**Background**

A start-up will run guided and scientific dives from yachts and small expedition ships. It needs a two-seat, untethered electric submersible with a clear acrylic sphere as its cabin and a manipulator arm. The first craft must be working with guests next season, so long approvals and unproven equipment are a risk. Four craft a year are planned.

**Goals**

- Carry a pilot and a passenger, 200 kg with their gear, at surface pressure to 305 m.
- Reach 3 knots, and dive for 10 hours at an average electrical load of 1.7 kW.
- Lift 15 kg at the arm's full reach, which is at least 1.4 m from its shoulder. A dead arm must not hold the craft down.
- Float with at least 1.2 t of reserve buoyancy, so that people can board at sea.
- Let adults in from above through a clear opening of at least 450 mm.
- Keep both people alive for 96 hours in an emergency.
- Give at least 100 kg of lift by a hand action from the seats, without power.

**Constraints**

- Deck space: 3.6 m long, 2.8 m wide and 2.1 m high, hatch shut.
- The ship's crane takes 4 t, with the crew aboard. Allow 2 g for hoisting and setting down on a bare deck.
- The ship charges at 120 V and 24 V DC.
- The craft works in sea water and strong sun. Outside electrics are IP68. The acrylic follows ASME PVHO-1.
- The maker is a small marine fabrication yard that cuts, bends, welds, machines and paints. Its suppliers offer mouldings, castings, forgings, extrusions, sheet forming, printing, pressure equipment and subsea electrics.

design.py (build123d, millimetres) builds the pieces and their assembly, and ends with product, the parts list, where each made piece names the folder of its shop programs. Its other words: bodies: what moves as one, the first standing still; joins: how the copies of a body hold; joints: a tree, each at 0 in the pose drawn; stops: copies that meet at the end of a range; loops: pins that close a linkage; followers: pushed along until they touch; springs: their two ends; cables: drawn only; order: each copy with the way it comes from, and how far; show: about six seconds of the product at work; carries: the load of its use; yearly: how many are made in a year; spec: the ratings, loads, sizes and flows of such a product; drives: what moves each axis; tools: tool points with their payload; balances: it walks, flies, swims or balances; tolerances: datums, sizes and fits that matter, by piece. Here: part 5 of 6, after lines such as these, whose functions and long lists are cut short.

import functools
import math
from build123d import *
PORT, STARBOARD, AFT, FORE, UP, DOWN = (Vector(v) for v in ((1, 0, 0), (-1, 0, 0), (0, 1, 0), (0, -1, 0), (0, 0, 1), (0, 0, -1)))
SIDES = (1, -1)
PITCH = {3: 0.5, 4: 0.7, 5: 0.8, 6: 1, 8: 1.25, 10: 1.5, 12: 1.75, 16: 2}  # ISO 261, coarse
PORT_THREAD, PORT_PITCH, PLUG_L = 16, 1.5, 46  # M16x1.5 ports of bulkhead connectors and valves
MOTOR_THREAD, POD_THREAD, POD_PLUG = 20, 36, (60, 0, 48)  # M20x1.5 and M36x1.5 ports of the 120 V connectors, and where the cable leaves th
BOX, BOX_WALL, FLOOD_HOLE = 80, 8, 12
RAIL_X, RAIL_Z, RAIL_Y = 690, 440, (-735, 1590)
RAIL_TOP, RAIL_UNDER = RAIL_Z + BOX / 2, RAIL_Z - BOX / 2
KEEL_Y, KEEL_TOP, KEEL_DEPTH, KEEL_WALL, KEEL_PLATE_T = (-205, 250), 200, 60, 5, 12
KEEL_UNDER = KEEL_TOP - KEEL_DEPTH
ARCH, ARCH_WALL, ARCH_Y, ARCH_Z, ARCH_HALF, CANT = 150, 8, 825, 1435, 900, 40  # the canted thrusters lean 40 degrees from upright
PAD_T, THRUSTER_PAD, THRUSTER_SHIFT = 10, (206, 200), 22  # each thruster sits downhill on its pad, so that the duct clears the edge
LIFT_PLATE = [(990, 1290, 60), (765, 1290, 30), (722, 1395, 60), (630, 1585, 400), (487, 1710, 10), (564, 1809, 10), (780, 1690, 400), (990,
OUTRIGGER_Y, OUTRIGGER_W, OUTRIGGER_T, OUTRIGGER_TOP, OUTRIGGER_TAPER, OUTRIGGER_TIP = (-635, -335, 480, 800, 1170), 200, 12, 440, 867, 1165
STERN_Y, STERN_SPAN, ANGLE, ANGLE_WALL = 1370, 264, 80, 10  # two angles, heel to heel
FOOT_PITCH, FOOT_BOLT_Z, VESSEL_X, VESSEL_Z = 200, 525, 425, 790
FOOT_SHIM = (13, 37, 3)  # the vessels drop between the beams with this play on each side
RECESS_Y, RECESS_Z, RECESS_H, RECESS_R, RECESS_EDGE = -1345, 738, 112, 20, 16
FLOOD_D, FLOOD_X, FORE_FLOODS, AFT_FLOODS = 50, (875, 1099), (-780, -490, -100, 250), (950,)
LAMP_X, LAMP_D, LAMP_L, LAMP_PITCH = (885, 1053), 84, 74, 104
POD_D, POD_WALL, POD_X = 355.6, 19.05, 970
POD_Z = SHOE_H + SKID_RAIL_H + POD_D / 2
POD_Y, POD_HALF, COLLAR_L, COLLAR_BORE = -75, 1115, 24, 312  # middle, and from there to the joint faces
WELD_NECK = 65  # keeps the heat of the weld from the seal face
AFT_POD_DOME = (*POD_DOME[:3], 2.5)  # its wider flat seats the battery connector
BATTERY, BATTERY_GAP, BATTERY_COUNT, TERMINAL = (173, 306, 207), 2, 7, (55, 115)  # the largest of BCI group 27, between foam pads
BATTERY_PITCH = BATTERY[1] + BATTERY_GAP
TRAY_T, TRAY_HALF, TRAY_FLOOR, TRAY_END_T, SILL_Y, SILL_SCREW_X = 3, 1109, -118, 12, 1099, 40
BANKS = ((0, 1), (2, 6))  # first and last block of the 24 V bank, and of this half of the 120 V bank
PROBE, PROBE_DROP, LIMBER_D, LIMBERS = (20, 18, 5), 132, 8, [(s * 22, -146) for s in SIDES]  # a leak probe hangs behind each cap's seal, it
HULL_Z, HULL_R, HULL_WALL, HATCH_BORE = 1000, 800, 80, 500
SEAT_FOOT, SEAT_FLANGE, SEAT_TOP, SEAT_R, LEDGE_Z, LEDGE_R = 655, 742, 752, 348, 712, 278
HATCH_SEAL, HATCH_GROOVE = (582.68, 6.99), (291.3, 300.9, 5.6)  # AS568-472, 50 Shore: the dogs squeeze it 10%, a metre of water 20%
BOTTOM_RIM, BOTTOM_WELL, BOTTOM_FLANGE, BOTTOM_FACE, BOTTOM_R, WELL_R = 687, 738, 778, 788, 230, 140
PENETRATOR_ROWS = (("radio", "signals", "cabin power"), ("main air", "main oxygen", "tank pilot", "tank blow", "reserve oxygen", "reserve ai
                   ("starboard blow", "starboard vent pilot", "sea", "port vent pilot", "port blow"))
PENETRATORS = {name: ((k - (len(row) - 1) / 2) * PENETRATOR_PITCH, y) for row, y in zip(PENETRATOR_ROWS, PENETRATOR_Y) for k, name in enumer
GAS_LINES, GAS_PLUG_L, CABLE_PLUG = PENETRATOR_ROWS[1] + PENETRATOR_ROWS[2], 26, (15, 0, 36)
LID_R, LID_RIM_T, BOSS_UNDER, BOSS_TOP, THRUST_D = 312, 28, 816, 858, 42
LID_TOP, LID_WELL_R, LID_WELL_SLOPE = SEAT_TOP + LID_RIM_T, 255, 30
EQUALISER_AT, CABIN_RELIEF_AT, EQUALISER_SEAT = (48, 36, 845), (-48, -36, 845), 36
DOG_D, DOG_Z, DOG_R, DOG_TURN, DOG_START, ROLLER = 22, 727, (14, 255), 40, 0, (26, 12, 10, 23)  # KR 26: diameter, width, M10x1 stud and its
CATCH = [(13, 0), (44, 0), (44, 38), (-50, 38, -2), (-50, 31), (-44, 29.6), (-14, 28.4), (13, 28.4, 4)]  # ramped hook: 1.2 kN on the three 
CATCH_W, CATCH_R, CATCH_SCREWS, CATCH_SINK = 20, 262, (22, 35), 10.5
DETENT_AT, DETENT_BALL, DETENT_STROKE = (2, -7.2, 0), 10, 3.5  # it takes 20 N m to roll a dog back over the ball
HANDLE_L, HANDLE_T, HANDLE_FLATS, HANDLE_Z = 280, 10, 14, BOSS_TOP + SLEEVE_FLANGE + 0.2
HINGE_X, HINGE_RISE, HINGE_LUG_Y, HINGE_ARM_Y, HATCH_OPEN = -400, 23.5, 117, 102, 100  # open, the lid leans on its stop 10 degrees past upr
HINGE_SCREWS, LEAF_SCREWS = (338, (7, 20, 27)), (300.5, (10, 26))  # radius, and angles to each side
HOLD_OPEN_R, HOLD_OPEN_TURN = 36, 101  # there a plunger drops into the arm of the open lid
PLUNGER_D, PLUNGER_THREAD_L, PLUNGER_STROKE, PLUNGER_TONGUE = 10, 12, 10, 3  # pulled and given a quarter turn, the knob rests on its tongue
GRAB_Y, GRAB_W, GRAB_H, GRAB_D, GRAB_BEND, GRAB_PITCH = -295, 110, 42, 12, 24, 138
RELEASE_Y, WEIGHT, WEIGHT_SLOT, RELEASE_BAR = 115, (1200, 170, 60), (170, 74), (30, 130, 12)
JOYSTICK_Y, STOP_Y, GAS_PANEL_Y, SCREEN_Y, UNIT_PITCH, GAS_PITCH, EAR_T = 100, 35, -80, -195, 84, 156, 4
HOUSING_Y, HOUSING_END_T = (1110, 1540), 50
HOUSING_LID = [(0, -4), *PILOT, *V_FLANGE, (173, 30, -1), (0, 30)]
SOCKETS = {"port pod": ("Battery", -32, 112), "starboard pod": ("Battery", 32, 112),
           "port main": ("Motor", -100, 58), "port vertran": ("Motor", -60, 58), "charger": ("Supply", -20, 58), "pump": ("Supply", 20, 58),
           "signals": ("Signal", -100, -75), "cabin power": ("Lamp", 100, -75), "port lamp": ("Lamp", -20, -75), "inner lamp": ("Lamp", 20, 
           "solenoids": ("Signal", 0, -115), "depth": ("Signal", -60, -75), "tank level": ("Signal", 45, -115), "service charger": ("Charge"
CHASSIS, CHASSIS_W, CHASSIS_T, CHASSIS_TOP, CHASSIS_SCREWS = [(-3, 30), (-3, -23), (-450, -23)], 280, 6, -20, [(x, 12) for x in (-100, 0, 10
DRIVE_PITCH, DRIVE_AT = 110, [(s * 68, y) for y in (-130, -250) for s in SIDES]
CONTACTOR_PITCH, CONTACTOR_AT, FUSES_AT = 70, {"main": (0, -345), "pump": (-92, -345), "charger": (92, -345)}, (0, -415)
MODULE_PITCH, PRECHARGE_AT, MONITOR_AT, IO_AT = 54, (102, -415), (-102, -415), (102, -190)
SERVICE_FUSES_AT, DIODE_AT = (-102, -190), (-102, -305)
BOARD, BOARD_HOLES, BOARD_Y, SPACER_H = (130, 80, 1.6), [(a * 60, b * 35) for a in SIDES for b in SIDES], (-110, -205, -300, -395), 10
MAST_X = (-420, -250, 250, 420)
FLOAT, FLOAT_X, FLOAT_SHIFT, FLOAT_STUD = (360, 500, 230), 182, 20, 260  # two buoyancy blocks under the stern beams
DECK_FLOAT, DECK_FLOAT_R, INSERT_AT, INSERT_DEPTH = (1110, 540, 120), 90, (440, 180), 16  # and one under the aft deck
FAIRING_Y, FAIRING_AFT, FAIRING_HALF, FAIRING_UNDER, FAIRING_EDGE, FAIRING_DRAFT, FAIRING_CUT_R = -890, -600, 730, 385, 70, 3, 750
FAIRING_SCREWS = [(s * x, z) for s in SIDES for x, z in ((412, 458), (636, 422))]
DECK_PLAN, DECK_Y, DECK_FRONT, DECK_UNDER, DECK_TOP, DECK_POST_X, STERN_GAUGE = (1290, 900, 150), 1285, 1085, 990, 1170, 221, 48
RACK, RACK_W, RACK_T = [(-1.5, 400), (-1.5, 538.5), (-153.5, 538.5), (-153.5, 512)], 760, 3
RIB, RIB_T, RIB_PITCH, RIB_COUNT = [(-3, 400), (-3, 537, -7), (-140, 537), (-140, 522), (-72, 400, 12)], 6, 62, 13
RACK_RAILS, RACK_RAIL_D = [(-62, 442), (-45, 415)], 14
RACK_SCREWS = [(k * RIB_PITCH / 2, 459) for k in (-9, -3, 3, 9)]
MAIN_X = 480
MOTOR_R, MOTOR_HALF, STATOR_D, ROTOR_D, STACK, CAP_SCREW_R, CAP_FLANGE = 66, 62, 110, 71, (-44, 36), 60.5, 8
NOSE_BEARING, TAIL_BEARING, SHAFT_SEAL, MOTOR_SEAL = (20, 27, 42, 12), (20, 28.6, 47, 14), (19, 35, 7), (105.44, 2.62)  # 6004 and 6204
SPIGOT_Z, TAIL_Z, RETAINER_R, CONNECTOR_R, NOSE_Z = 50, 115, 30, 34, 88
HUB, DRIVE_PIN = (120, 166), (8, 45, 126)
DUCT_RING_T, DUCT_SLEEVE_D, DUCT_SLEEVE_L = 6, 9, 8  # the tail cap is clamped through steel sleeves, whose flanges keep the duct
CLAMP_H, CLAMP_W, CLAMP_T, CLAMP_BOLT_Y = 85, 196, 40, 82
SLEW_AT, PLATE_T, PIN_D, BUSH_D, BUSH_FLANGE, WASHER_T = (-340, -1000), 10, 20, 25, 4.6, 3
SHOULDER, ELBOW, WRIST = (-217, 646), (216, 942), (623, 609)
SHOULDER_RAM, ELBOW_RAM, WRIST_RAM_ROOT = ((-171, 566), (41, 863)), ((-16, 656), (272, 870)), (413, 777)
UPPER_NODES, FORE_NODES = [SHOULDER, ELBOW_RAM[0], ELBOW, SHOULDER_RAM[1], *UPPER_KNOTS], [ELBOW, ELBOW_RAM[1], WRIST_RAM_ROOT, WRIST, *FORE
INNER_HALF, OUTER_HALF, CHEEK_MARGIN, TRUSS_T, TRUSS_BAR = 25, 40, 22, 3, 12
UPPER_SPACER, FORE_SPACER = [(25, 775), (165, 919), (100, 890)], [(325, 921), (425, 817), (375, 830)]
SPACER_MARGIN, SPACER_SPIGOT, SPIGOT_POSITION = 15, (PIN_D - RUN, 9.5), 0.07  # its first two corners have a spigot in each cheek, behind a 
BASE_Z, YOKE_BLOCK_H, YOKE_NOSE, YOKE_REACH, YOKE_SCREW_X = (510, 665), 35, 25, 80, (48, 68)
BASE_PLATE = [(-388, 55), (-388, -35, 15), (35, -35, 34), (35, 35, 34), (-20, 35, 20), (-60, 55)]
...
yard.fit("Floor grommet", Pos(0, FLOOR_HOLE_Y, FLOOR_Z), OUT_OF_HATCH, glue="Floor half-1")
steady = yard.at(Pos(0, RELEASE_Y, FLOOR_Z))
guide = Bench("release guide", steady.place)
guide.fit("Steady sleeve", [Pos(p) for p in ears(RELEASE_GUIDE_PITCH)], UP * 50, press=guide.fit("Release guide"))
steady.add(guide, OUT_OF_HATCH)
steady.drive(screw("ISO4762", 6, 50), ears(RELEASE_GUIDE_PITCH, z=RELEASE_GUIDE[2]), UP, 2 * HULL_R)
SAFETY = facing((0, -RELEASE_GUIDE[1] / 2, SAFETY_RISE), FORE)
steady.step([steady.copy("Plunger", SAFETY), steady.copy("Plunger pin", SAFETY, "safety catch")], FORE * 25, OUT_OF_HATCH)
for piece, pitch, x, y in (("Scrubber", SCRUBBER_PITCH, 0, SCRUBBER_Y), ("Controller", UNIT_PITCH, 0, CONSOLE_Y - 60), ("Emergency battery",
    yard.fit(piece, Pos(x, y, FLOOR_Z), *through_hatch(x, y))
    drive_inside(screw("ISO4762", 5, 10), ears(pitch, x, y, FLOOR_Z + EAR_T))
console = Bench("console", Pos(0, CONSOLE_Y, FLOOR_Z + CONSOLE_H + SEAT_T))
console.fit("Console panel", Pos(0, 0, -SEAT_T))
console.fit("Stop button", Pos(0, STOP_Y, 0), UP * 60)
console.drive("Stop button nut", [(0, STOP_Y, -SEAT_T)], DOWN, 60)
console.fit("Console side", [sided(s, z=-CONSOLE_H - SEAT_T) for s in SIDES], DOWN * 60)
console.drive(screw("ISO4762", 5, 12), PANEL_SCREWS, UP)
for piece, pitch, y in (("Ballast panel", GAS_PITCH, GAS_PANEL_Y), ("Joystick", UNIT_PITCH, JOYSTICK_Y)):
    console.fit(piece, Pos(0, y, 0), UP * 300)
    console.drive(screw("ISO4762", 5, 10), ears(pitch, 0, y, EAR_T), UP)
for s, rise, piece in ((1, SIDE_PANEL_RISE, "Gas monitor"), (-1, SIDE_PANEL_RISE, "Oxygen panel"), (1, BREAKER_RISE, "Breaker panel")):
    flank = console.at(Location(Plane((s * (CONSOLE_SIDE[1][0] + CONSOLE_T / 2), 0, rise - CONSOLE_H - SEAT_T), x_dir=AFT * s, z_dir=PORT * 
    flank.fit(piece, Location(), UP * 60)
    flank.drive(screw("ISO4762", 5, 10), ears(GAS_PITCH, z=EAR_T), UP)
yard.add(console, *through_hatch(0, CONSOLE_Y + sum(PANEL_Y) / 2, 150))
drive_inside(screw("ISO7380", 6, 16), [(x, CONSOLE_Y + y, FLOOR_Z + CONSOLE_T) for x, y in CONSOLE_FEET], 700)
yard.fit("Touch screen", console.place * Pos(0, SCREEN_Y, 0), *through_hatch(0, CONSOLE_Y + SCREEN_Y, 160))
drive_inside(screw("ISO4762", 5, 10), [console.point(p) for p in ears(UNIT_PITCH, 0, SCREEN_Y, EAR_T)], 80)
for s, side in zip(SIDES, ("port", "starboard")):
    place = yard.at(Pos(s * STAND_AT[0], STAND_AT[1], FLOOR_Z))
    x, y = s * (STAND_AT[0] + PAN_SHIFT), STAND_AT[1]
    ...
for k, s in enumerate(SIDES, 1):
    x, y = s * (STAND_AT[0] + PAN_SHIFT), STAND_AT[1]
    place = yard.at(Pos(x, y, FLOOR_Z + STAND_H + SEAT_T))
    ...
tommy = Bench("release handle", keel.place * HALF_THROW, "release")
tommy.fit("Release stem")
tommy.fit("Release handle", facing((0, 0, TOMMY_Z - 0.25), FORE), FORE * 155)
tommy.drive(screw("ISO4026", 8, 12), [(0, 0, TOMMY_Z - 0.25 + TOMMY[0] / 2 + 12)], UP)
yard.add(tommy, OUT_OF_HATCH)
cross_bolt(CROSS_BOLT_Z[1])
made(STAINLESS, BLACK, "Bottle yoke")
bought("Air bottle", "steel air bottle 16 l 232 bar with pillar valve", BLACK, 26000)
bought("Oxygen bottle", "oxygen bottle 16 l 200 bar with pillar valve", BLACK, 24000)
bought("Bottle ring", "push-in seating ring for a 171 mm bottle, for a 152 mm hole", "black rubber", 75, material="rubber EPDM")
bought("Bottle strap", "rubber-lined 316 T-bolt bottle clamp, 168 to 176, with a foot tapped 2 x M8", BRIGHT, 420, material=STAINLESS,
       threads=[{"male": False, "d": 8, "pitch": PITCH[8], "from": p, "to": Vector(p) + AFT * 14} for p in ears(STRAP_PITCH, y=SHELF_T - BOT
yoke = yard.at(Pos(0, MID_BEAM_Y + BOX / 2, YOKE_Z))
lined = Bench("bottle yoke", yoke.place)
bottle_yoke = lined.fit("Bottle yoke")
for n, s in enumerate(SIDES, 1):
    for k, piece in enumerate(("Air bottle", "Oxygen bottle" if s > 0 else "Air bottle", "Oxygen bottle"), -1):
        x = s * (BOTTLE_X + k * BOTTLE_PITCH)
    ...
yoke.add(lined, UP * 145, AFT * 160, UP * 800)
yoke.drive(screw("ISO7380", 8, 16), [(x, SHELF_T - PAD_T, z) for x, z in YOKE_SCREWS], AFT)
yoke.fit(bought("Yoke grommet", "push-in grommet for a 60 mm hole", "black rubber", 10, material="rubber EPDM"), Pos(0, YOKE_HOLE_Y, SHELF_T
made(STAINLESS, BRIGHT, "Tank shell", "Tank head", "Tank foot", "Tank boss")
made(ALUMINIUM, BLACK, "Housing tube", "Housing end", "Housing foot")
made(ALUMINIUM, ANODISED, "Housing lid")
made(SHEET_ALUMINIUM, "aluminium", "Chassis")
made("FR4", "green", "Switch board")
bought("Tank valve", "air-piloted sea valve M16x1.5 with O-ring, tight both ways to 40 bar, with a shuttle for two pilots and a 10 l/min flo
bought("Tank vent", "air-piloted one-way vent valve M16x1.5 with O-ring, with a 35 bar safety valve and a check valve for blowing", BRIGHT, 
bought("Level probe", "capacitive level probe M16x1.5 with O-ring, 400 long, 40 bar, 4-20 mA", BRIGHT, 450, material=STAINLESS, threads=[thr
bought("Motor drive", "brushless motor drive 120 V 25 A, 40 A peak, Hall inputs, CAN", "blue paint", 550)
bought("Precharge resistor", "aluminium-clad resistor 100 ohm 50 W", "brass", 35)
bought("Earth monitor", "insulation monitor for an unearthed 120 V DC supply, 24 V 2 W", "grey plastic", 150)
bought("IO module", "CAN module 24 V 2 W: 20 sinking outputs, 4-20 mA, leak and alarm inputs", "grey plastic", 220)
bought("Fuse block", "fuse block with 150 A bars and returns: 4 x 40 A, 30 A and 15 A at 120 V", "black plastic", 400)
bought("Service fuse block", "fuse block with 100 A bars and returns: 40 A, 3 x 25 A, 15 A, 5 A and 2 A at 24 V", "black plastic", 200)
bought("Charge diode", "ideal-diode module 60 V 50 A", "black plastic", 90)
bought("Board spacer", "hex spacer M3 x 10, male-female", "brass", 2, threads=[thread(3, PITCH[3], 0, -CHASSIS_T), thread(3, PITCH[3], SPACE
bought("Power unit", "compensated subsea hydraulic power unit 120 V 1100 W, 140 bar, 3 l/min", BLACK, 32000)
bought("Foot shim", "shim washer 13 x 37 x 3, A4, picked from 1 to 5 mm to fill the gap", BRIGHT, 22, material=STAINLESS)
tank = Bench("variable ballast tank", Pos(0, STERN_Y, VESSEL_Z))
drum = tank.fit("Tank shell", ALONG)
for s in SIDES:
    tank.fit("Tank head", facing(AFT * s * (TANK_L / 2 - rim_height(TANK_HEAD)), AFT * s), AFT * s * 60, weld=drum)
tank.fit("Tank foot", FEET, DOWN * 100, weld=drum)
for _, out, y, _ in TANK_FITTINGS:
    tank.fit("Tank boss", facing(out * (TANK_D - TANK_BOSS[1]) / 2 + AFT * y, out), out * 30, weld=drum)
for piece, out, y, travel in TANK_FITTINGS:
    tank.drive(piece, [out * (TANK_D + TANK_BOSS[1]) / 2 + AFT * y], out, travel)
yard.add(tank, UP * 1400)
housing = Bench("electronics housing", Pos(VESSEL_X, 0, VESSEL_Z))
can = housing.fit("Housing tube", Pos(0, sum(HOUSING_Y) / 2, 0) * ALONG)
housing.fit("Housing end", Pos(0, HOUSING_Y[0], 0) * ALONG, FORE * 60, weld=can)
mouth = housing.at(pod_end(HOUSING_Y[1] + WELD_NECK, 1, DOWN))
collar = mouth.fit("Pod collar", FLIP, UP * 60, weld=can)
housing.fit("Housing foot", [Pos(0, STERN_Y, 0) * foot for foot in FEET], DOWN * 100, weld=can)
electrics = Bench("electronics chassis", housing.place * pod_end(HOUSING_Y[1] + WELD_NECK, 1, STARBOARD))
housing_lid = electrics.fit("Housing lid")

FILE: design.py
for kind, x, y in SOCKETS.values():
    electrics.fit(kind + " connector", Pos(x, y, HOUSING_LID[-1][1]) * Rot(0, 0, 180 * (x < 0)), UP * 90)
fit_leak_probe(electrics.at(Pos(0, 0, HOUSING_LID[0][1]) * Rot(0, 180, 0)))
rack = Bench("chassis", Pos(VESSEL_X, HOUSING_Y[1] + WELD_NECK + HOUSING_LID[0][1], VESSEL_Z), steps=electrics.steps)
rack.fit("Chassis", Location(), FORE * 60)
rack.drive(screw("ISO4762", 6, 16), [(x, -CHASSIS_T, z) for x, z in CHASSIS_SCREWS], FORE)
for piece, pitch, spots in (("Motor drive", DRIVE_PITCH, DRIVE_AT), ("Contactor", CONTACTOR_PITCH, CONTACTOR_AT.values()), ("Fuse block", DRIVE_PITCH, [FUSES_AT]),
                            ("Precharge resistor", MODULE_PITCH, [PRECHARGE_AT]), ("Earth monitor", MODULE_PITCH, [MONITOR_AT])):
    rack.fit(piece, [Pos(*at, CHASSIS_TOP) for at in spots], UP * 220)
    rack.drive(screw("ISO4762", 5, 8), [p for at in spots for p in ears(pitch, *at, CHASSIS_TOP + EAR_T)], UP)
for piece, at in (("IO module", IO_AT), ("Service fuse block", SERVICE_FUSES_AT), ("Charge diode", DIODE_AT)):
    under = rack.at(Pos(*at, CHASSIS_TOP - CHASSIS_T) * FLIP)
    under.fit(piece, Location(), UP * 180)
    under.drive(screw("ISO4762", 5, 8), ears(MODULE_PITCH, z=EAR_T), UP)
BOARD_Z = CHASSIS_TOP - CHASSIS_T - SPACER_H
rack.drive("Board spacer", [(x, y + at, BOARD_Z + SPACER_H) for at in BOARD_Y for x, y in BOARD_HOLES], DOWN, 20)
rack.fit("Switch board", [Pos(0, y, BOARD_Z) * FLIP for y in BOARD_Y], DOWN * 180)
rack.drive(screw("ISO4762", 3, 6), [(x, y + at, BOARD_Z - BOARD[2]) for at in BOARD_Y for x, y in BOARD_HOLES], DOWN)
close_vessel(mouth, collar, electrics, housing_lid, [UP * 500])
yard.add(housing, UP * 1400)
yard.fit("Power unit", Pos(-VESSEL_X, STERN_Y, VESSEL_Z), UP * 1400)
for s in SIDES:
    spots = [Vector(x, STERN_Y + s * STERN_SPAN / 2, z) for at in (-VESSEL_X, 0, VESSEL_X) for x, z in foot_bolts(at)]
    yard.fit("Foot shim", [facing(p, FORE * s) for p in spots], DOWN * 300)
    yard.drive(screw("ISO4017", 12, 45), [p + AFT * s * ANGLE_WALL for p in spots], AFT * s, 120, then=[DOWN * 600])
    yard.drive(nut(12), [p + FORE * s * (FOOT_SHIM[2] + PLATE_T) for p in spots], FORE * s)
bought("Buoyancy block", "rigid cellular PVC buoyancy block 500 x 360 x 230, 300 kg/m3, for 450 m", BLACK, 12300, material="PVC")
made(STAINLESS, BRIGHT, "Block washer")
for s in SIDES:
    yard.drive(screw("ROD", 10, FLOAT_STUD), float_studs(s * FLOAT_X, STERN_Y, RAIL_TOP + ANGLE_WALL - FLOAT_STUD), DOWN)
    yard.fit("Buoyancy block", Pos(s * FLOAT_X, STERN_Y, RAIL_TOP - FLOAT[2]), DOWN * 300)
    spots = float_studs(s * FLOAT_X, STERN_Y, RAIL_TOP - FLOAT[2] - 4)
    yard.fit("Block washer", [Pos(p) for p in spots], DOWN * 60)
    yard.drive(nut(10), spots, DOWN)
for x, name, what, grams in zip(MAST_X, ("Antenna", "Depth sensor", "Transducer", "Beacon"),
                                ("submersible VHF antenna", "depth sensor 40 bar, 4-20 mA", "acoustic telephone transducer 25 kHz", "self-contained acoustic locating beacon with strobe"), (250, 300, 900, 700)):
    yard.drive(bought(name, what, BLACK, grams, threads=[thread(PORT_THREAD, PORT_PITCH, 0, -14)]), [(x, ARCH_Y, ARCH_Z + ARCH / 2)], UP, 450)

# Four thrusters share their pieces: two under the stern beam, two canted on the arch.
made(ALUMINIUM, ANODISED, "Motor housing", "Nose cap", "Tail cap", "Thruster clamp")
made(STAINLESS, BRIGHT, "Thruster shaft", "Bearing retainer", "Duct sleeve")
made("PA12", "black plastic", "Right propeller", "Left propeller")
made("PETG", "black plastic", "Duct")
bought("Stator", "frameless brushless motor 110 x 80, 120 V 2 kW, 13 N m at 1500 rpm, with Hall sensors", "copper", 3300)
bought("Rotor", PIECES["Stator"]["bought"], "blackened steel", 2000)
for name, size in (("Nose", 6004), ("Tail", 6204), ("Wrist", 6005)):
    for ring in ("inner", "outer"):
        bought(f"{name} bearing {ring}", f"BEARING {size}", BRIGHT, material="stainless steel 420")  # sealed
bought("Shaft circlip", "circlip DIN 471 20 x 1.2, stainless", BRIGHT, 2)
bought("Preload washer", "wave spring washer for a 6004 bearing, 41 x 35, 3 free, 1 fitted", BRIGHT, 2)
bought("Shaft seal", "radial shaft seal 19 x 35 x 7", "black rubber", 8, material="rubber FKM")
bought("Drive pin", "ISO2338 8x45", BRIGHT, material=STAINLESS)
bought("Oil compensator", "diaphragm oil compensator and filler M16x1.5", "black plastic", 90, threads=[thread(PORT_THREAD, PORT_PITCH, 0, -12)])
THRUSTERS = {}
for s, side in zip(SIDES, ("port", "starboard")):
    THRUSTERS[side + " main"] = Plane((s * MAIN_X, STERN_Y + STERN_SPAN / 2 + STERN_GAUGE, RAIL_TOP - CLAMP_H), x_dir=DOWN, z_dir=AFT)
for s, side in zip(SIDES, ("port", "starboard")):
    downhill = AFT.cross(canted(s)) * s
    THRUSTERS[side + " vertran"] = Plane(Vector(s * ARCH_HALF, ARCH_Y, ARCH_Z) + canted(s) * (PAD_T + CLAMP_H) + downhill * THRUSTER_SHIFT, x_dir=canted(s), z_dir=downhill)
TAIL_SEAT = SPIGOT_Z - 0.1  # the outer ring stands proud, so that the retainer grips it
for name, plane in THRUSTERS.items():
    unit, spin = Bench(name + " thruster", Location(plane)), name + " propeller"
    tail = unit.fit("Tail cap")
    core = Bench(name + " rotor", unit.place, spin)
    shaft = core.fit("Thruster shaft")
    core.fit("Bearing retainer", Pos(0, 0, TAIL_SEAT), UP * 130, body="frame")
    rings = [core.copy("Tail bearing inner", Pos(0, 0, TAIL_SEAT)), core.copy("Tail bearing outer", Pos(0, 0, TAIL_SEAT), "frame")]
    core.step(rings, UP * 130)
    JOINS.append([rings[0], shaft, "press"])
    core.fit("Shaft circlip", Pos(0, 0, TAIL_SEAT + TAIL_BEARING[3]), UP * 110, snap=shaft)
    unit.add(core, DOWN * 130)
    unit.drive(screw("ISO4762", 4, 10), ring_of(RETAINER_R, 3, z=TAIL_SEAT - 3), DOWN, 130)
    unit.fit("Rotor", Location(), DOWN * 110, body=spin, glue=shaft)
    seat = Pos(0, 0, -SPIGOT_Z - NOSE_BEARING[3])
    rings = [unit.copy("Nose bearing inner", seat, spin), unit.copy("Nose bearing outer", seat)]
    unit.step(rings, DOWN * 30)
    JOINS.append([rings[0], shaft, "press"])
    unit.fit("Shaft seal", Pos(0, 0, TAIL_Z - SHAFT_SEAL[2]), UP * 70, press=tail)
    unit.fit(o_ring("Motor seal", MOTOR_SEAL), Pos(0, 0, 55.8), DOWN * 130)
    case = Bench(name + " stator", unit.place)
    can = case.fit("Motor housing")
    case.fit("Stator", Location(), DOWN * 120, glue=can)
    unit.add(case, DOWN * 140)
    nose = Bench(name + " nose", unit.place * FLIP)
    nose.fit("Nose cap")
    nose.fit("Preload washer", Pos(0, 0, SPIGOT_Z + NOSE_BEARING[3]), DOWN * 30)
    nose.fit("Motor seal", Pos(0, 0, 55.8), DOWN * 20)
    nose.drive("Motor connector", [(CONNECTOR_R, 0, NOSE_Z)], UP)
    nose.drive("Oil compensator", [(-CONNECTOR_R, 0, NOSE_Z)], UP, 70)
    unit.add(nose, DOWN * 40)
    unit.drive(screw("ISO4762", 5, 20), cap_screws(-MOTOR_HALF - CAP_FLANGE), DOWN, 100)
    unit.fit("Drive pin", facing((0, DRIVE_PIN[1] / 2, DRIVE_PIN[2]), FORE), FORE * 100, body=spin, press=shaft)
    unit.fit("Duct", Location(), UP * 120)
    unit.fit("Duct sleeve", [Pos(p) for p in cap_screws(MOTOR_HALF + CAP_FLANGE)], UP * 150)
    unit.drive(screw("ISO4762", 5, 30), cap_screws(MOTOR_HALF + CAP_FLANGE + DUCT_SLEEVE_L), UP, 150)
    unit.fit("Left propeller" if name.startswith("port") else "Right propeller", Location(), UP * 80, body=spin)
    unit.fit("Pin washer", Pos(0, 0, HUB[1]), UP * 40, body=spin)
    unit.fit(screw("ISO7380", 8, 16), Pos(0, 0, HUB[1] + WASHER_T), UP * 50, body=spin, glue=shaft)  # thread lock; the drive pin carries the torque
    mount = yard.at(unit.place)
    mount.fit("Thruster clamp", Rot(0, 0, 180), PORT * 450)
    mount.add(unit, PORT * 550)
    mount.fit("Thruster clamp", Location(), PORT * 400)
    mount.drive(screw("ISO4762", 10, 180), [(CLAMP_H, s * CLAMP_BOLT_Y, 0) for s in SIDES], PORT)

# The lid, with its lock, hinge and spring. The hinge is welded apart and screwed on, so no heat reaches a seal face.
lid = Bench("hatch lid", CENTRE, "lid")
fit_sleeve(lid, "lock", Pos(0, 0, BOSS_TOP), lid.fit("Hatch lid"))
for piece, at in (("Equalising valve", EQUALISER_AT), ("Cabin relief valve", CABIN_RELIEF_AT)):
    lid.drive(piece, [at], UP, 90)
    lid.drive("Penetrator nut", [(*at[:2], BOSS_UNDER)], DOWN, 90)
lid.fit("Grab handle", Pos(0, GRAB_Y, LID_TOP), UP * 100)
lid.drive(screw("ISO4762", 6, 16), ears(GRAB_PITCH, y=GRAB_Y, z=LID_TOP + EAR_T), UP, 60)
strap = Bench("hinge strap", CENTRE, "lid")
leaf = strap.fit("Hinge leaf")
arms = strap.fit("Hinge arm", [Pos(HINGE + AFT * s * HINGE_ARM_Y) for s in SIDES], UP * 120, weld=leaf)
strap.fit("Spring bar", facing(HINGE + Plane.XZ.from_local_coords(SPRING_BAR_AT), AFT), AFT * 250, weld=arms)
for s, arm in zip(SIDES, arms):
    strap.fit("Flanged bush", facing(HINGE + AFT * s * (HINGE_ARM_Y + PLATE_T / 2), AFT * s), AFT * s * 30, press=arm)
lid.add(strap, UP * 100)
lid.drive(screw("ISO4762", 8, 25), hinge_screws(LEAF_SCREWS, LID_TOP + PLATE_T), UP)
lock = Bench("hatch lock", CENTRE, "lock")
spindle = lock.fit("Lock spindle")
for way in ring_of(1, 3, DOG_START):
    lock.fit("Hatch dog", facing(UP * DOG_Z, way), way * 40, weld=spindle)
for way in ring_of(1, 3, DOG_START):
    lock.drive("Dog roller", [way * DOG_R[1] + UP * DOG_Z], way, 30)
lock.fit("Thrust washer", Pos(0, 0, BOSS_UNDER - 2), UP * 70)
for z in LOCK_SEALS:
    lock.fit("Spindle seal", Pos(0, 0, z), UP * 60)
top = yard.at(CENTRE)
balance = Bench("hatch spring", CENTRE * facing(HINGE, FORE))  # it bears 122 of the lid's 127 N m, and the friction of bushes and arbor about 15
balance.fit("Hatch spring")
balance.fit("Spring arbor", Location(), UP * 210)
top.add(balance, PORT * 3, UP * 150)
top.fit(o_ring("Hatch seal", HATCH_SEAL), Pos(0, 0, SEAT_TOP - HATCH_GROOVE[2] / 2), UP * 200)
top.add(lock, UP * 200)

top.fit("Dog catch", CATCHES, UP * 100)
top.drive(screw("ISO4762", 6, 40), [(at * Pos(0, y, CATCH[2][1] - CATCH_SINK)).position for at in CATCHES for y in CATCH_SCREWS], UP, 100)
top.add(lid, UP * 200)
top.fit("Lock handle", Pos(0, 0, HANDLE_Z), UP * 30, body="lock")
top.fit("Pin washer", Pos(0, 0, HANDLE_Z + HANDLE_T), UP * 30, body="lock")
top.drive(screw("ISO7380", 8, 16), [(0, 0, HANDLE_Z + HANDLE_T + WASHER_T)], UP, body="lock")
top.fit("Hinge pin", facing(HINGE, AFT), FORE * 270)
cap_pin(top, HINGE, AFT, 2 * HINGE_LUG_Y + PLATE_T)
hold_open = top.at(facing(HINGE + Plane.XZ.from_local_coords(polar(HOLD_OPEN_R, HOLD_OPEN_TURN)) + AFT * (HINGE_LUG_Y + PLATE_T / 2), AFT))
PLUNGER_BACK = PLUNGER_THREAD_L + PLUNGER_STROKE - HINGE_LUG_Y + HINGE_ARM_Y  # the pin rides on the arm until the lid is open
hold_open.step([hold_open.copy("Plunger"), hold_open.copy("Plunger pin", Pos(0, 0, PLUNGER_BACK), "hold-open")], UP * 40)

# Bow rack, valve pack and fairings
made(SHEET_ALUMINIUM, BLACK, "Rack hood", "Rack rib")
made(STAINLESS, BRIGHT, "Rack rail")
made("ASA", LIME, "Bow fairing", "Aft deck")
bow_rack = Bench("bow rack", Pos(0, RAIL_Y[0], 0))
hood = bow_rack.fit("Rack hood")
for k in range(RIB_COUNT):
    bow_rack.fit("Rack rib", Pos((k - RIB_COUNT // 2) * RIB_PITCH, 0, 0), DOWN * 160, weld=hood)
for y, z in RACK_RAILS:
    bow_rack.fit("Rack rail", facing((0, y, z), PORT), PORT * 800)
    cap_pin(bow_rack, (0, y, z), PORT, RACK_RAIL_L)
yard.add(bow_rack, FORE * 800)
yard.drive(screw("ISO7380", 8, 16), [(x, RAIL_Y[0] - RACK_T, z) for x, z in RACK_SCREWS], FORE)
bought("Valve pack", "subsea valve pack 140 bar, coils 24 V 0.8 A: five 4/3 valves with pilot-operated checks and flow regulators, and a 3/2 jaw valve that vents to return when dead", BLACK, 5500)
yard.fit("Valve pack", Pos(VALVE_PACK_X, RAIL_Y[0] - VALVE_PACK[1] / 2, VALVE_PACK_Z), FORE * 800)
yard.drive(screw("ISO4762", 8, 80), [(x, RAIL_Y[0] - VALVE_PACK[1], z) for x, z in VALVE_PACK_SCREWS], FORE)
yard.fit("Bow fairing", Location(), FORE * 900)
bought("Deck buoyancy block", "rigid cellular PVC buoyancy block 1110 x 540 x 120 with four M8 inserts, 300 kg/m3, for 450 m", BLACK, 21300, material="PVC",
       threads=[thread(8, PITCH[8], DECK_FLOAT_TOP, DECK_FLOAT_TOP - INSERT_DEPTH, False, (x, y)) for x, y, _ in DECK_INSERTS])
aft_deck = Bench("aft deck")
aft_deck.fit("Deck buoyancy block")
aft_deck.fit("Aft deck", Location(), UP * 300)
yard.add(aft_deck, UP * 900)
for bench, spots, out in ((aft_deck, DECK_INSERTS, UP), (yard, [(x, FAIRING_Y, z) for x, z in FAIRING_SCREWS], FORE), (yard, DECK_SCREWS, UP)):
    bench.fit("Pin washer", [facing(p, out) for p in spots], out * 40)
    bench.drive(screw("ISO7380", 8, 20), [Vector(p) + out * WASHER_T for p in spots], out)

# The arm is built from the base outward, then bolted to its stub.
made(STAINLESS, BLACK, "Base top", "Base bottom", "Base back", "Base web", "Base lug", "Jaw")
made(STAINLESS, BRIGHT, "Long pin", "Middle pin", "Short pin", "Slew pin", "Upper arm truss", "Forearm truss", "Wrist spindle", "Palm cover")
made(ALUMINIUM, BLACK, "Yoke plate", "Slew lug")
made(ALUMINIUM, ANODISED, "Yoke block", "Upper arm cheek", "Forearm cheek", "Wrist knuckle", "Wrist flange", "Wrist can", "Motor plate", "Wrist housing")
made(ALUMINIUM, "aluminium", "Palm", "Bearing spacer")
made("phosphor bronze", "bronze", "Spool")
made(ACETAL, "black plastic", "Long sleeve", "Short sleeve", "Neck bush")
made(ALUMINIUM, ANODISED, "Upper arm spacer", "Forearm spacer")
for (name, (_, stroke)), grams in zip(CYLINDERS.items(), (950, 950, 950, 700)):
    bought(name + " cylinder", f"double-acting hydraulic cylinder, 25 mm bore, {stroke} stroke, 140 bar", BLACK, grams, material=STAINLESS)
    bought(name + " cylinder rod", PIECES[name + " cylinder"]["bought"], "chrome", round(0.4 * grams), material=STAINLESS)
bought("Roll motor", "orbital hydraulic motor 20 cm3, 140 bar, 35 N m, with an O-ring groove in its face", BLACK, 1900, threads=[{"male": False, "d": 6, "pitch": 1, "from": p, "to": p + DOWN * 12} for p in ring_of(ROLL_SCREW_R, 3, z=ROLL_FACE)])
bought("Roll motor shaft", PIECES["Roll motor"]["bought"], BRIGHT, 90)
bought("Jaw cylinder", "pull-type hydraulic block cylinder with return spring, 25 mm bore, 15 stroke, 140 bar, O-ring port in its foot", BLACK, 420)
bought("Jaw cylinder rod", PIECES["Jaw cylinder"]["bought"], "chrome", 70, threads=[thread(6, 1, SPOOL[0][1], SPOOL[0][1] - 14, False)])
bought("Spindle circlip", "circlip DIN 471 25 x 1.2, stainless", BRIGHT, 2)
bought("Hose fitting", "hose fitting M10 with bonded seal", BRIGHT, 15, material=STAINLESS, threads=[thread(10, PITCH[10], 0, -8)])
bought("Port plug", "plug M10 with bonded seal", BRIGHT, 16, material=STAINLESS, threads=[thread(10, PITCH[10], 0, -8)])
bought("Jaw pin", "ISO2338 10x50", BRIGHT, material=STAINLESS)


def node(at, across=0):
    return Vector(at[0], SLEW_AT[1] + across, at[1])


TOOL_WAY = Vector(-polar(1, WRIST_LEAN).Y, 0, -polar(1, WRIST_LEAN).X)
HAND = Location(Plane(node(WRIST), x_dir=AFT.cross(TOOL_WAY), z_dir=TOOL_WAY))
arm = Bench("arm")
hand = Bench("wrist and jaw", HAND, "wrist")
slew = arm.at(Pos(*SLEW_AT, 0))
# Each cylinder: its kind, the pins at barrel and rod, their axis, and the links that carry them
RAMS = {"slew": ("Slew", slew.point(*SLEW_RAM_ROOT, SLEW_RAM_Z), slew.point(SLEW_TIP), UP, "frame", "yoke"),
        "shoulder": ("Shoulder", node(SHOULDER_RAM[0]), node(SHOULDER_RAM[1]), FORE, "yoke", "upper arm"),
        "elbow": ("Elbow", node(ELBOW_RAM[0]), node(ELBOW_RAM[1]), FORE, "upper arm", "forearm"),
        "wrist pitch": ("Wrist", node(WRIST_RAM_ROOT), hand.point(WRIST_LEVER[0], 0, WRIST_LEVER[1]), FORE, "forearm", "wrist")}
RAM_COPIES, TOLERANCES = {}, {}


def fit_ram(name, *moves):
    kind, root, tip, axis = RAMS[name][:4]
    turn = Location(Plane((0, 0, 0), x_dir=axis.cross(tip - root), z_dir=tip - root))
    RAM_COPIES[name] = [arm.copy(kind + " cylinder", Pos(root) * turn, name + " barrel"), arm.copy(kind + " cylinder rod", Pos(tip) * turn, name + " rod")]
    arm.step(RAM_COPIES[name], *moves)


def ram_pin(at, half, body):
    """A pin through a cylinder's eye, with a sleeve on each side."""
    arm.fit("Long pin" if half == OUTER_HALF else "Middle pin", facing(node(at), FORE), FORE * 150, body=body)
    for s in SIDES:
        arm.fit("Long sleeve" if half == OUTER_HALF else "Short sleeve", facing(node(at, s * (half + 10) / 2), FORE), AFT * s * 100, body=body)


def link_sides(link, nodes, half, spacer):
    arm.fit(link + " spacer", Pos(0, SLEW_AT[1], 0) * Location(spacer_plane(spacer)), FORE * 150, body=link.lower())
    TOLERANCES[link + " spacer"] = {"features": [{"at": [*at, s * (half + PLATE_T / 2)], "d": SPACER_SPIGOT[0], "position": SPIGOT_POSITION} for at in spacer_corners(spacer)[:2] for s in SIDES]}
    TOLERANCES[link + " cheek"] = {"features": [{"at": [x, 0, z], "position": SPIGOT_POSITION} for x, z in spigot_holes(nodes, spacer)]}
    for s in SIDES:
        out, bushed = AFT * s, half == INNER_HALF
        side = arm.fit(link + " cheek", Pos(node(nodes[0], s * (half + PLATE_T / 2))), out * 100, body=link.lower())
        arm.fit(link + " truss", Pos(node(nodes[0], s * (half + PLATE_T + TRUSS_T / 2))), out * 100, body=link.lower())
        if bushed:
            arm.fit("Flanged bush", facing(node(nodes[0], s * (half + PLATE_T)), out), out * 100, body=link.lower(), press=side)
        for fastener, spots in ((screw("ISO7380", 8, 16), nodes[bushed:4]), (screw("ISO7380", 6, 12), nodes[4:])):
            arm.drive(fastener, [node(at, s * (half + PLATE_T + TRUSS_T)) for at in spots], out, 100, link.lower())


back = slew.fit("Base back", Pos((BASE_PLATE[0][0] + BASE_PLATE[-1][0]) / 2, BASE_PLATE[0][1] + PLATE_T / 2, sum(BASE_Z) / 2))
for s in SIDES:
    slew.fit("Base lug", Pos(*SLEW_RAM_ROOT, SLEW_RAM_Z + s * 15), FORE * 100, weld=back)
shelves = [slew.fit(piece, Pos(0, 0, z + s * PLATE_T / 2), FORE * 100, weld=back) for piece, z, s in zip(("Base bottom", "Base top"), BASE_Z, SIDES)]
slew.fit("Base web", [Pos(p) for p in ears(BASE_WEB_PITCH, STUB_X - SLEW_AT[0], z=sum(BASE_Z) / 2)], FORE * 100, weld=[back, *shelves])
for s, z in zip(SIDES, YOKE_BLOCK_Z[::-1]):
    knuckle = Bench("upper yoke block" if s > 0 else "lower yoke block", slew.place, "yoke")
    lump = knuckle.fit("Yoke block", Pos(0, 0, z))
    knuckle.fit("Flanged bush", facing((0, 0, z + s * YOKE_BLOCK_H / 2), UP * s), UP * s * 30, press=lump)
    slew.add(knuckle, PORT * 100)
slew.fit("Slew pin", Pos(0, 0, sum(BASE_Z) / 2), UP * 170)
cap_pin(slew, (0, 0, sum(BASE_Z) / 2), UP, BASE_Z[1] - BASE_Z[0])
fit_ram("shoulder", FORE * 150)
ram_pin(SHOULDER_RAM[0], INNER_HALF, "yoke")
for s in SIDES:
    flank = Bench("aft yoke plate" if s > 0 else "fore yoke plate", slew.place, "yoke")
    side = flank.fit("Yoke plate", Pos(0, s * (INNER_HALF + PLATE_T / 2), 0))
    for rise in (-15, 15) if s < 0 else ():
        flank.fit("Slew lug", Pos(SLEW_TIP + UP * rise), FORE * 60, weld=side)
    flank.fit("Flanged bush", facing((SHOULDER[0] - SLEW_AT[0], s * (INNER_HALF + PLATE_T), SHOULDER[1]), AFT * s), AFT * s * 60, press=side)
    slew.add(flank, AFT * s * 100)
    slew.drive(screw("ISO7380", 8, 25), [(x, s * (INNER_HALF + PLATE_T), z) for x in YOKE_SCREW_X for z in YOKE_BLOCK_Z], AFT * s, 80, "yoke")
cap_pin(arm, node(SHOULDER_RAM[0]), AFT, 2 * (INNER_HALF + PLATE_T), "yoke")
fit_ram("slew", FORE * 150)
slew.fit("Short pin", Pos(*SLEW_RAM_ROOT, SLEW_RAM_Z), UP * 45, FORE * 150)
slew.fit("Short pin", Pos(SLEW_TIP), UP * 400, body="yoke")
cap_pin(slew, (*SLEW_RAM_ROOT, SLEW_RAM_Z), UP, KNUCKLE_W)
cap_pin(slew, SLEW_TIP, UP, KNUCKLE_W, "yoke")

# Wrist: bearings and rotary union, roll motor, jaw cylinder and jaws
neck = hand.fit("Wrist housing")
hand.fit("Neck bush", Location(), UP * 20, press=neck)
for piece, (out, z) in zip(("Hose fitting", "Hose fitting", "Port plug"), WRIST_PORTS):
    hand.drive(piece, [out * (WRIST_R - 1.5) + UP * z], out)
union = Bench("wrist spindle", HAND, "hand")
spindle = union.fit("Wrist spindle")
for z in UNION_SEAL_Z[::-1]:
    union.fit(o_ring("Union seal", UNION_SEAL), Pos(0, 0, z), DOWN * 70)
hand.add(union, UP * 80)

for k in (1, 0):
    seat = Pos(0, 0, ROLL_BEARING_Z + k * WRIST_BEARING[3])
    rings = [hand.copy("Wrist bearing inner", seat, "hand"), hand.copy("Wrist bearing outer", seat)]
    hand.step(rings, DOWN * 50)
    JOINS.append([rings[0], spindle, "press"])
hand.fit("Spindle circlip", Pos(0, 0, ROLL_BEARING_Z - 1.2), DOWN * 30, body="hand", snap=spindle)
hand.fit("Bearing spacer", Pos(0, 0, MOTOR_PLATE[-1][1] + 0.05), DOWN * 30)
roll = Bench("roll motor", HAND, "wrist")
roll.fit("Motor plate")
roll.fit(o_ring("Motor plate seal", PLATE_SEAL), Pos(0, 0, PLATE_SEAL_Z), UP * 20)
roll.fit(o_ring("Roll motor seal", ROLL_SEAL), Pos(0, 0, ROLL_FACE - 0.75), DOWN * 20)
roll.step([roll.copy("Roll motor"), roll.copy("Roll motor shaft", body="hand")], DOWN * 40)
roll.drive(screw("ISO4762", 6, 16), ring_of(ROLL_SCREW_R, 3, z=MOTOR_PLATE[-1][1] - 8), UP, 40)
hand.add(roll, DOWN * 30)
hand.fit("Wrist can", Location(), DOWN * 120)
hand.drive(screw("ISO4762", 6, 90), wrist_screws(NECK_Z), UP, 110)
for turn in CAN_SCREW_TURNS:
    hand.drive(screw("ISO7380", 6, 12), [polar(WRIST_R, turn, z) for z in CAN_SCREW_Z], polar(1, turn))
head = Bench("wrist knuckle", HAND, "wrist")
knuckle = head.fit("Wrist knuckle")
for s in SIDES:
    head.fit("Flanged bush", facing((0, s * KNUCKLE_W / 2, 0), AFT * s), AFT * s * 30, press=knuckle)
head.fit("Wrist flange", Location(), UP * 30)
head.drive(screw("ISO4762", 6, 25), [(*p, WRIST_FLANGE[-1][1]) for p in KNUCKLE_SCREWS], UP)
hand.add(head, DOWN * 30)
hand.drive(screw("ISO4762", 6, 25), wrist_screws(KNUCKLE_FOOT), DOWN, 130)
grip = hand.at(body="hand")
grip.step([grip.copy("Jaw cylinder"), grip.copy("Jaw cylinder rod", body="jaw rod")], UP * 30)
palm = grip.fit("Palm", Location(), UP * 50)
grip.drive(screw("ISO4762", 5, 80), palm_screws(PALM_Z[1] - 45), UP, 130)
claw = Bench("jaws", HAND, "jaw rod")
claw.fit("Spool")
for s, body in zip(SIDES, ("inner jaw", "outer jaw")):
    finger = Bench(body, HAND * sided(s, JAW_PIVOT[0], z=JAW_PIVOT[1]), body)
    leaf = finger.fit("Jaw", Pos(0, JAW_T / 2, 0))
    finger.fit("Jaw", Pos(0, -JAW_T / 2, 0), FORE * 30, weld=leaf)
    claw.add(finger, PORT * s * 60)
grip.add(claw, UP * 50)
grip.fit("Jaw pin", [facing((s * JAW_PIVOT[0], JAW_RAM_W / 2, JAW_PIVOT[1]), FORE) for s in SIDES], FORE * 80, press=palm)
grip.fit(screw("ISO4762", 6, 35), Pos(0, 0, SPOOL[-1][1]), UP * 44, FORE * 80, body="jaw rod")
for s in SIDES:
    grip.fit("Palm cover", Pos(0, s * (JAW_RAM_W + PALM_COVER_T) / 2, 0), AFT * s * 30)
    grip.drive(screw("ISO7380", 4, 8), [(x, s * (JAW_RAM_W / 2 + PALM_COVER_T), z) for x, z in PALM_COVER_SCREWS], AFT * s)

arm.add(hand, FORE * 200)
fit_ram("wrist pitch", hand.way(PORT) * 60, FORE * 200)
arm.fit("Short pin", facing(RAMS["wrist pitch"][2], FORE), FORE * 150, body="wrist")
arm.at(HAND, "wrist").drive(screw("ISO4026", 5, 10), [(WRIST_LEVER[0] + STEM_R + 10, 15, WRIST_LEVER[1])], PORT)
arm.fit("Middle pin", facing(node(WRIST), FORE), FORE * 150, body="forearm")
fit_ram("elbow", FORE * 150)
for at in (WRIST_RAM_ROOT, ELBOW_RAM[1]):
    ram_pin(at, INNER_HALF, "forearm")
link_sides("Forearm", FORE_NODES, INNER_HALF, FORE_SPACER)
for at in (SHOULDER_RAM[1], ELBOW_RAM[0]):
    ram_pin(at, OUTER_HALF, "upper arm")
arm.fit("Long pin", [facing(node(at), FORE) for at in (SHOULDER, ELBOW)], FORE * 150, body="upper arm")
link_sides("Upper arm", UPPER_NODES, OUTER_HALF, UPPER_SPACER)
yard.add(arm, FORE * 700)
yard.drive(screw("ISO4017", 12, 60), [(STUB_X + x, SLEW_AT[1] + y, RAIL_TOP) for x, y in STUB_BOLTS], DOWN)
yard.drive(nut(12), [(STUB_X + x, SLEW_AT[1] + y, BASE_Z[0] + PLATE_T) for x, y in STUB_BOLTS], UP, 22, then=[FORE * 200])

# ---------------------------------------------------------------- joints and drives


def hinge(name, on, moves, at, axis, span=None, **more):
    return {"name": name, "type": "hinge", "on": on, "moves": moves, "at": at, "axis": axis, **({"range": span} if span else {}), **more}


def slide(name, on, moves, at, axis, span, **more):
    return {**hinge(name, on, moves, at, axis, span, **more), "type": "slide"}


JOINTS = [hinge(name + " propeller", "frame", name + " propeller", plane.origin, plane.z_dir) for name, plane in THRUSTERS.items()]
DRIVES = [{"joint": name + " propeller", "by": [f"Stator-{k}", f"Rotor-{k}"], "rated": 13, "peak": 28, "speed": 9000, "brake": False} for k, name in enumerate(THRUSTERS, 1)]
JOINTS += [
    hinge("hatch", "frame", "lid", top.point(HINGE), FORE, [0, HATCH_OPEN], after={"hatch lock": -DOG_TURN}, holds_by="hand"),
    slide("hold-open", "frame", "hold-open", hold_open.point(0, 0, 0), AFT, [-PLUNGER_BACK, PLUNGER_STROKE - PLUNGER_BACK]),
    hinge("hatch lock", "lid", "lock", top.point(0, 0, BOSS_TOP), UP, [-107, 0], holds_by=["Detent ball-1", "Dog roller-1"]),
    slide("detent", "frame", "detent", top.point(DETENT.position), DOWN, [0, DETENT_STROKE]),
    slide("safety catch", "frame", "safety catch", steady.point(SAFETY.position), FORE, {"slide": [0, PLUNGER_STROKE], "turn": [0, 90]},
          after={"safety catch.slide": PLUNGER_STROKE}, holds_by=["Plunger-1", "Plunger pin-1"]) | {"type": "turn-slide"},
    hinge("release", "frame", "release", (0, RELEASE_Y, KEEL_TOP + 40), UP, [0, 90], after={"safety catch.slide": PLUNGER_STROKE}, holds_by=["Plunger pin-1", "Release column-1"]),
    slide("drop", "frame", "drop weight", (0, RELEASE_Y, KEEL_TOP), DOWN, [0, 90], after={"safety catch.slide": PLUNGER_STROKE, "release": 90}, comes_out=True,
          holds_by=["Release pad-1", "Drop weight-1"]),
    hinge("slew", "frame", "yoke", slew.point(0, 0, SLEW_RAM_Z), DOWN, [0, 120]),
    hinge("shoulder", "yoke", "upper arm", node(SHOULDER), FORE, [-45, 45]),
    hinge("elbow", "upper arm", "forearm", node(ELBOW), FORE, [-51, 69]),
    hinge("wrist pitch", "forearm", "wrist", node(WRIST), FORE, [-44, 56]),
    hinge("wrist roll", "wrist", "hand", hand.point(0, 0, ROLL_BEARING_Z), TOOL_WAY),
    slide("jaw", "hand", "jaw rod", hand.point(0, 0, JAW_RAM_Z[1]), TOOL_WAY, [0, JAW_STROKE]),
]
LOOPS = []
for s, body in zip(SIDES, ("inner jaw", "outer jaw")):
    JOINTS.append(hinge(body, "hand", body, hand.point(s * JAW_PIVOT[0], 0, JAW_PIVOT[1]), AFT * s, [0, 37]))
    LOOPS.append({"between": ["jaw rod", body], "type": "slot", "at": hand.point(s * (JAW_PIVOT[0] + JAW_HEEL[0]), 0, JAW_PIVOT[1] + JAW_HEEL[1]), "axis": AFT, "along": hand.way(PORT)})
for (name, (kind, root, tip, axis, on, moves)), rated, peak in zip(RAMS.items(), (200, 420, 285, 175), (600, 600, 600, 450)):
    shut, stroke = CYLINDERS[kind]
    out = (tip - root).length - shut
    joint = next(j for j in JOINTS if j["name"] == name)
    tips = [joint["at"] + (tip - joint["at"]).rotate(Axis((0, 0, 0), joint["axis"]), turn) for turn in range(joint["range"][0], joint["range"][1] + 1)]
    swing = [math.degrees(math.atan2((tip - root).cross(p - root).dot(axis), (tip - root).dot(p - root))) for p in tips]
    JOINTS.append(hinge(name + " barrel", on, name + " barrel", root, axis, [math.floor(min(swing)), math.ceil(max(swing))]))
    JOINTS.append(slide(name + " rod", name + " barrel", name + " rod", root, (tip - root).normalized(), [-out, stroke - out]))
    LOOPS.append({"between": [name + " rod", moves], "at": tip, "axis": axis})
    DRIVES.append({"joint": name, "by": RAM_COPIES[name], "rated": rated, "peak": peak, "speed": 25, "brake": True})
DRIVES += [{"joint": "wrist roll", "by": ["Roll motor-1", "Roll motor shaft-1"], "rated": 30, "peak": 35, "speed": 120, "brake": True},
           {"joint": "jaw", "by": ["Jaw cylinder-1", "Jaw cylinder rod-1"], "rated": 4700, "peak": 5200, "speed": 7, "brake": False}]  # without power its spring opens the jaw, so it can't tether the boat

# ---------------------------------------------------------------- cables, hoses and gas lines

CABLES = []


def cable(d, *points, finish="black rubber"):
    """Straight runs between points, or (body, point) pairs, with every corner rounded."""
    stops = [(p[0], Vector(p[1])) if isinstance(p, tuple) and isinstance(p[0], str) else ("frame", Vector(p)) for p in points]
    runs = [b[1] - a[1] for a, b in zip(stops, stops[1:])]
    room = [run.length * (0.9 if k in (0, len(runs) - 1) else 0.48) for k, run in enumerate(runs)]
    way = [[*stops[0], runs[0].normalized()]]
    for k, (body, at) in enumerate(stops[1:-1]):
        back = min(6 * d, *room[k:k + 2])
        way += [[body, at + run.normalized() * s * back, run.normalized()] for s, run in zip((-1, 1), runs[k:])]
    CABLES.append({"d": d, "finish": finish, "through": way + [[*stops[-1], runs[-1].normalized()]]})


def on(piece, number, *at):
    return (AT[piece][number - 1] * Pos(*at)).position


def socket(name, out=PLUG_L):
    return electrics.point(*SOCKETS[name][1:], HOUSING_LID[-1][1] + out)


def from_housing(name, x=None):
    """Out of a socket and forward over the stern beams; then across behind the bottles to x."""
    k, bend = list(SOCKETS).index(name), socket(name, 2 * PLUG_L)
    lane = Vector((145, 163, 181, 199, 241, 257, 273, 289)[k % 8], 1075 + 14 * (k % 4), 592 - 18 * (k // 8))
    return [socket(name), bend, (lane.X, bend.Y, lane.Z), lane] + ([] if x is None else [Vector(x, lane.Y, lane.Z)])


def along_rail(side, lane):
    """Past the arch post, over the side rail and forward on the outriggers."""
    x, y = side * (738, 750, 762, 772, 780)[lane], 480 + 22 * lane
    return [(side * (598 + 11 * lane), 740, 560), (side * (598 + 11 * lane), y + 130, 520), (side * 722, y + 50, 500), (side * 748, y - 20, 468), (x, y - 110, OUTRIGGER_TOP + 7), (x, -440 - 22 * lane, OUTRIGGER_TOP + 7)]


def under_hull(name, lane_x, level=RAIL_Z):
    """Down inside the side rail, inboard over the belly guard, and into a penetrator."""
    x, y = PENETRATORS[name]
    if name in GAS_LINES:
        z = KEEL_UNDER + 5 + 0.16 * abs(x)
        return [(lane_x, y, level), (lane_x, y, z), (x, y, z), (x, y, HULL_Z - BOTTOM_FACE - GAS_PLUG_L)]
    plug, bend = (on("Cable penetrator", PENETRATOR_ROWS[0].index(name) + 1, CABLE_PLUG[0] + run, *CABLE_PLUG[1:]) for run in (0, 50))
    return [(lane_x, bend.Y, level), (lane_x, bend.Y, bend.Z)] + [bend] * (x == 0) + [plug]


def to_keel(name, lane_x):
    """Over the mid beam and forward to a penetrator."""
    return [(lane_x, 740, 520), (lane_x, 560, RAIL_Z), *under_hull(name, lane_x)]


BEHIND_ARCH, UNDER_LIFT = ARCH_Y + ARCH / 2 + 20, LIFT_PLATE[0][1] - 25

for n, (s, side) in enumerate(zip(SIDES, ("port", "starboard")), 1):
    # Each pod holds half of the 120 V bank (five blocks) and one 24 V bank (two blocks); the leads are 25 mm2.
    pod = yard.at(Pos(s * POD_X, POD_Y, POD_Z))
    post_x, post_z, gland_y = -s * TERMINAL[0], TRAY_FLOOR + BATTERY[2] + 10, POD_HALF + cap_height(AFT_POD_DOME) - 12
    middles = [(k - BATTERY_COUNT // 2) * BATTERY_PITCH for k in range(BATTERY_COUNT)]
    for k in [k for first, last in BANKS for k in range(first, last)]:
        cable(10, pod.point(post_x, middles[k] + TERMINAL[1] + 9, post_z), pod.point(post_x, middles[k + 1] - TERMINAL[1] - 9, post_z), finish="red rubber")
    for j, (k, end) in enumerate(post for ends in BANKS for post in zip(ends, (-1, 1))):
        y, x, z, core = middles[k] + end * TERMINAL[1], -s * (21 + 10 * (j % 2)), post_z + 10 * (j < 2), polar(9, 90 * j)
        stub = polar(15 if end > 0 else 9, 50)  # the positive lead leaves from its fuse
        way = -1 if j == 1 else 1
        lead = [pod.point(p) for p in ((post_x + s * stub.X, y + way * stub.Y, post_z), (x, y + way * 45, z), (x, way * (POD_HALF + 30), z))]
        gland = [pod.point(core.X, gland_y - run, core.Y) for run in (32, 0)]
        if end > 0:  # and goes by its contactor
            isolator = 2 * n - (j == 3)
            back = [on("Contactor", isolator, -13, 0, 100), *[pod.point(s * 105, run, 20) for run in (-POD_HALF - 50, POD_HALF + 30)], gland[0]] * (j == 1)
            cable(9, on("Contactor", isolator, -13, 0, 72), *back, gland[-1], finish="red rubber")
            gland = [on("Contactor", isolator, 70, 0, 105), on("Contactor", isolator, 13, 0, 105), on("Contactor", isolator, 13, 0, 72)]
        cable(9, *lead, *gland, finish="red rubber" if end > 0 else "black rubber")
    for k, (piece, terminal) in enumerate((("Contactor", (-18, 14, 58)), ("Leak probe", (7 * s, 0, PROBE[2])))):  # coils and probes, to the pilot contacts
        cable(4, on(piece, 2 * n - 1, *terminal), pod.point(0, gland_y, 0))
        cable(4, on(piece, 2 * n, *terminal), *[pod.point(s * 105, run, -20 - 50 * k) for run in (-POD_HALF - 50, POD_HALF + 30)], pod.point(0, gland_y, 0))
    plugs = [[on("Battery connector", k, POD_PLUG[0] + run, *POD_PLUG[1:]) for run in (0, 110)] for k in (n + 2, n)]
    x, (_, y, z) = s * (RAIL_X - BOX / 2 - 16), plugs[0][0]
    cable(28, plugs[0][0], (x, y, z), (x, STERN_Y, z), (x, STERN_Y, POD_Z), *plugs[1][::-1])
    main, canted_unit = (yard.at(Location(THRUSTERS[side + kind]) * Pos(CONNECTOR_R, 0, -NOSE_Z)) for kind in (" main", " vertran"))
    lead, plug = from_housing(side + " main"), main.point(0, 0, -PLUG_L)
    cable(12, *lead, (lead[-1].X, lead[-1].Y, plug.Z), (plug.X, lead[-1].Y, plug.Z), plug)
    lead = from_housing(side + " vertran", s * 622)
    cable(12, *lead, (s * 622, BEHIND_ARCH, lead[-1].Z), (s * 622, BEHIND_ARCH, 1530), (s * 760, 865, 1640), canted_unit.point(0, 0, -PLUG_L - 70), canted_unit.point(0, 0, -PLUG_L))
    for unit in (main, canted_unit):
        cable(6, unit.point(4, 0, 12), unit.point(6.5, 0, NOSE_Z + STACK[0] - 4.5))
cable(12, socket("pump"), socket("pump", 2 * PLUG_L), (-VESSEL_X, socket("pump", 2 * PLUG_L).Y, VESSEL_Z - 90), on("Power unit", 1, 0, 270, -90))
for name, lane_x in (("cabin power", 634), ("signals", 620)):
    cable(12, *from_housing(name, lane_x), *to_keel(name, lane_x))
for n, (name, s, x, lane) in enumerate((("port lamp", 1, LAMP_X[0], 3), ("inner lamp", -1, LAMP_X[0], 3), ("outer lamp", -1, LAMP_X[1], 4)), 1):
    rail_x, y = along_rail(s, lane)[-1][0], FORE_FLOODS[0] + 35 - 10 * lane
    cable(7, *from_housing(name, s * 636), *along_rail(s, lane)[:-1], (rail_x, y, OUTRIGGER_TOP + 7), (s * 820, y, 415), (s * FLOOD_X[0], y, 415), (s * FLOOD_X[0], y, 560), (s * x, RECESS_Y + 140, RECESS_Z), on("Lamp", n, 0, 0, -PLUG_L))
PACK_Y, PACK_TOP = RAIL_Y[0] - VALVE_PACK[1] / 2, VALVE_PACK_Z + VALVE_PACK[2] / 2
for lane, lead in enumerate([[on("Power unit", 1, x, -250, -90), on("Power unit", 1, x, -305, -90), (-606, 1065, 560 - x / 2)] for x in (30, -30)] + [from_housing("solenoids", -620)]):
    x = -570 - 18 * lane  # pressure, return and the solenoids' cable
    cable(11, *lead, *along_rail(-1, lane), (-748, -530 - 22 * lane, 468), (-722, -600 - 22 * lane, 500), (x, -690, 520), (x, PACK_Y, 520), (x, PACK_Y, PACK_TOP))
for k, (x, r) in enumerate(zip(MAST_X, (12, 13, 38)), -1):  # antenna, depth sensor, transducer
    lead, z = from_housing("depth", 0), ARCH_Z + ARCH / 2 + 30
    lead = [*to_keel("radio", -630 + 4 * k)[::-1], (-630 + 4 * k, 830 + 4 * k, 540), (9 * k, 830 + 4 * k, 540), (9 * k, BEHIND_ARCH, 640)] if k else [*lead, (0, BEHIND_ARCH, lead[-1].Z)]
    cable(7, *lead, (9 * k, BEHIND_ARCH, UNDER_LIFT + 9 * k), (x, BEHIND_ARCH, UNDER_LIFT + 9 * k), (x, BEHIND_ARCH, z), (x, ARCH_Y + r, z))


def stud(contactor, s):
    return Vector(*CONTACTOR_AT[contactor], CHASSIS_TOP + 72) + PORT * 13 * s


def fuse(column, row=1):
    return Vector(*FUSES_AT, CHASSIS_TOP + 45) + Vector(11 * column, 22 * row)


def jumper(d, start, end, finish="red rubber", level=88):
    """Over or under the chassis: from a socket, by its name, or from a terminal, to another terminal."""
    lead = [socket(start, -12), socket(start, -75)] if isinstance(start, str) else [rack.point(start), rack.point(start.X, start.Y, level)]
    cable(d, *lead, rack.point(end.X, end.Y, level), rack.point(end), finish=finish)


def service_fuse(way, side=1):
    return Vector(*SERVICE_FUSES_AT, CHASSIS_TOP - CHASSIS_T - 32) + Vector(11 * side, 54 - 18 * way)


# In the housing, power on top of the chassis: the link between the pods, their 120 V ends and 24 V pairs, and the fused branches
cable(9, socket("port pod", -12), socket("port pod", -70), socket("starboard pod", -70), socket("starboard pod", -12), finish="red rubber")
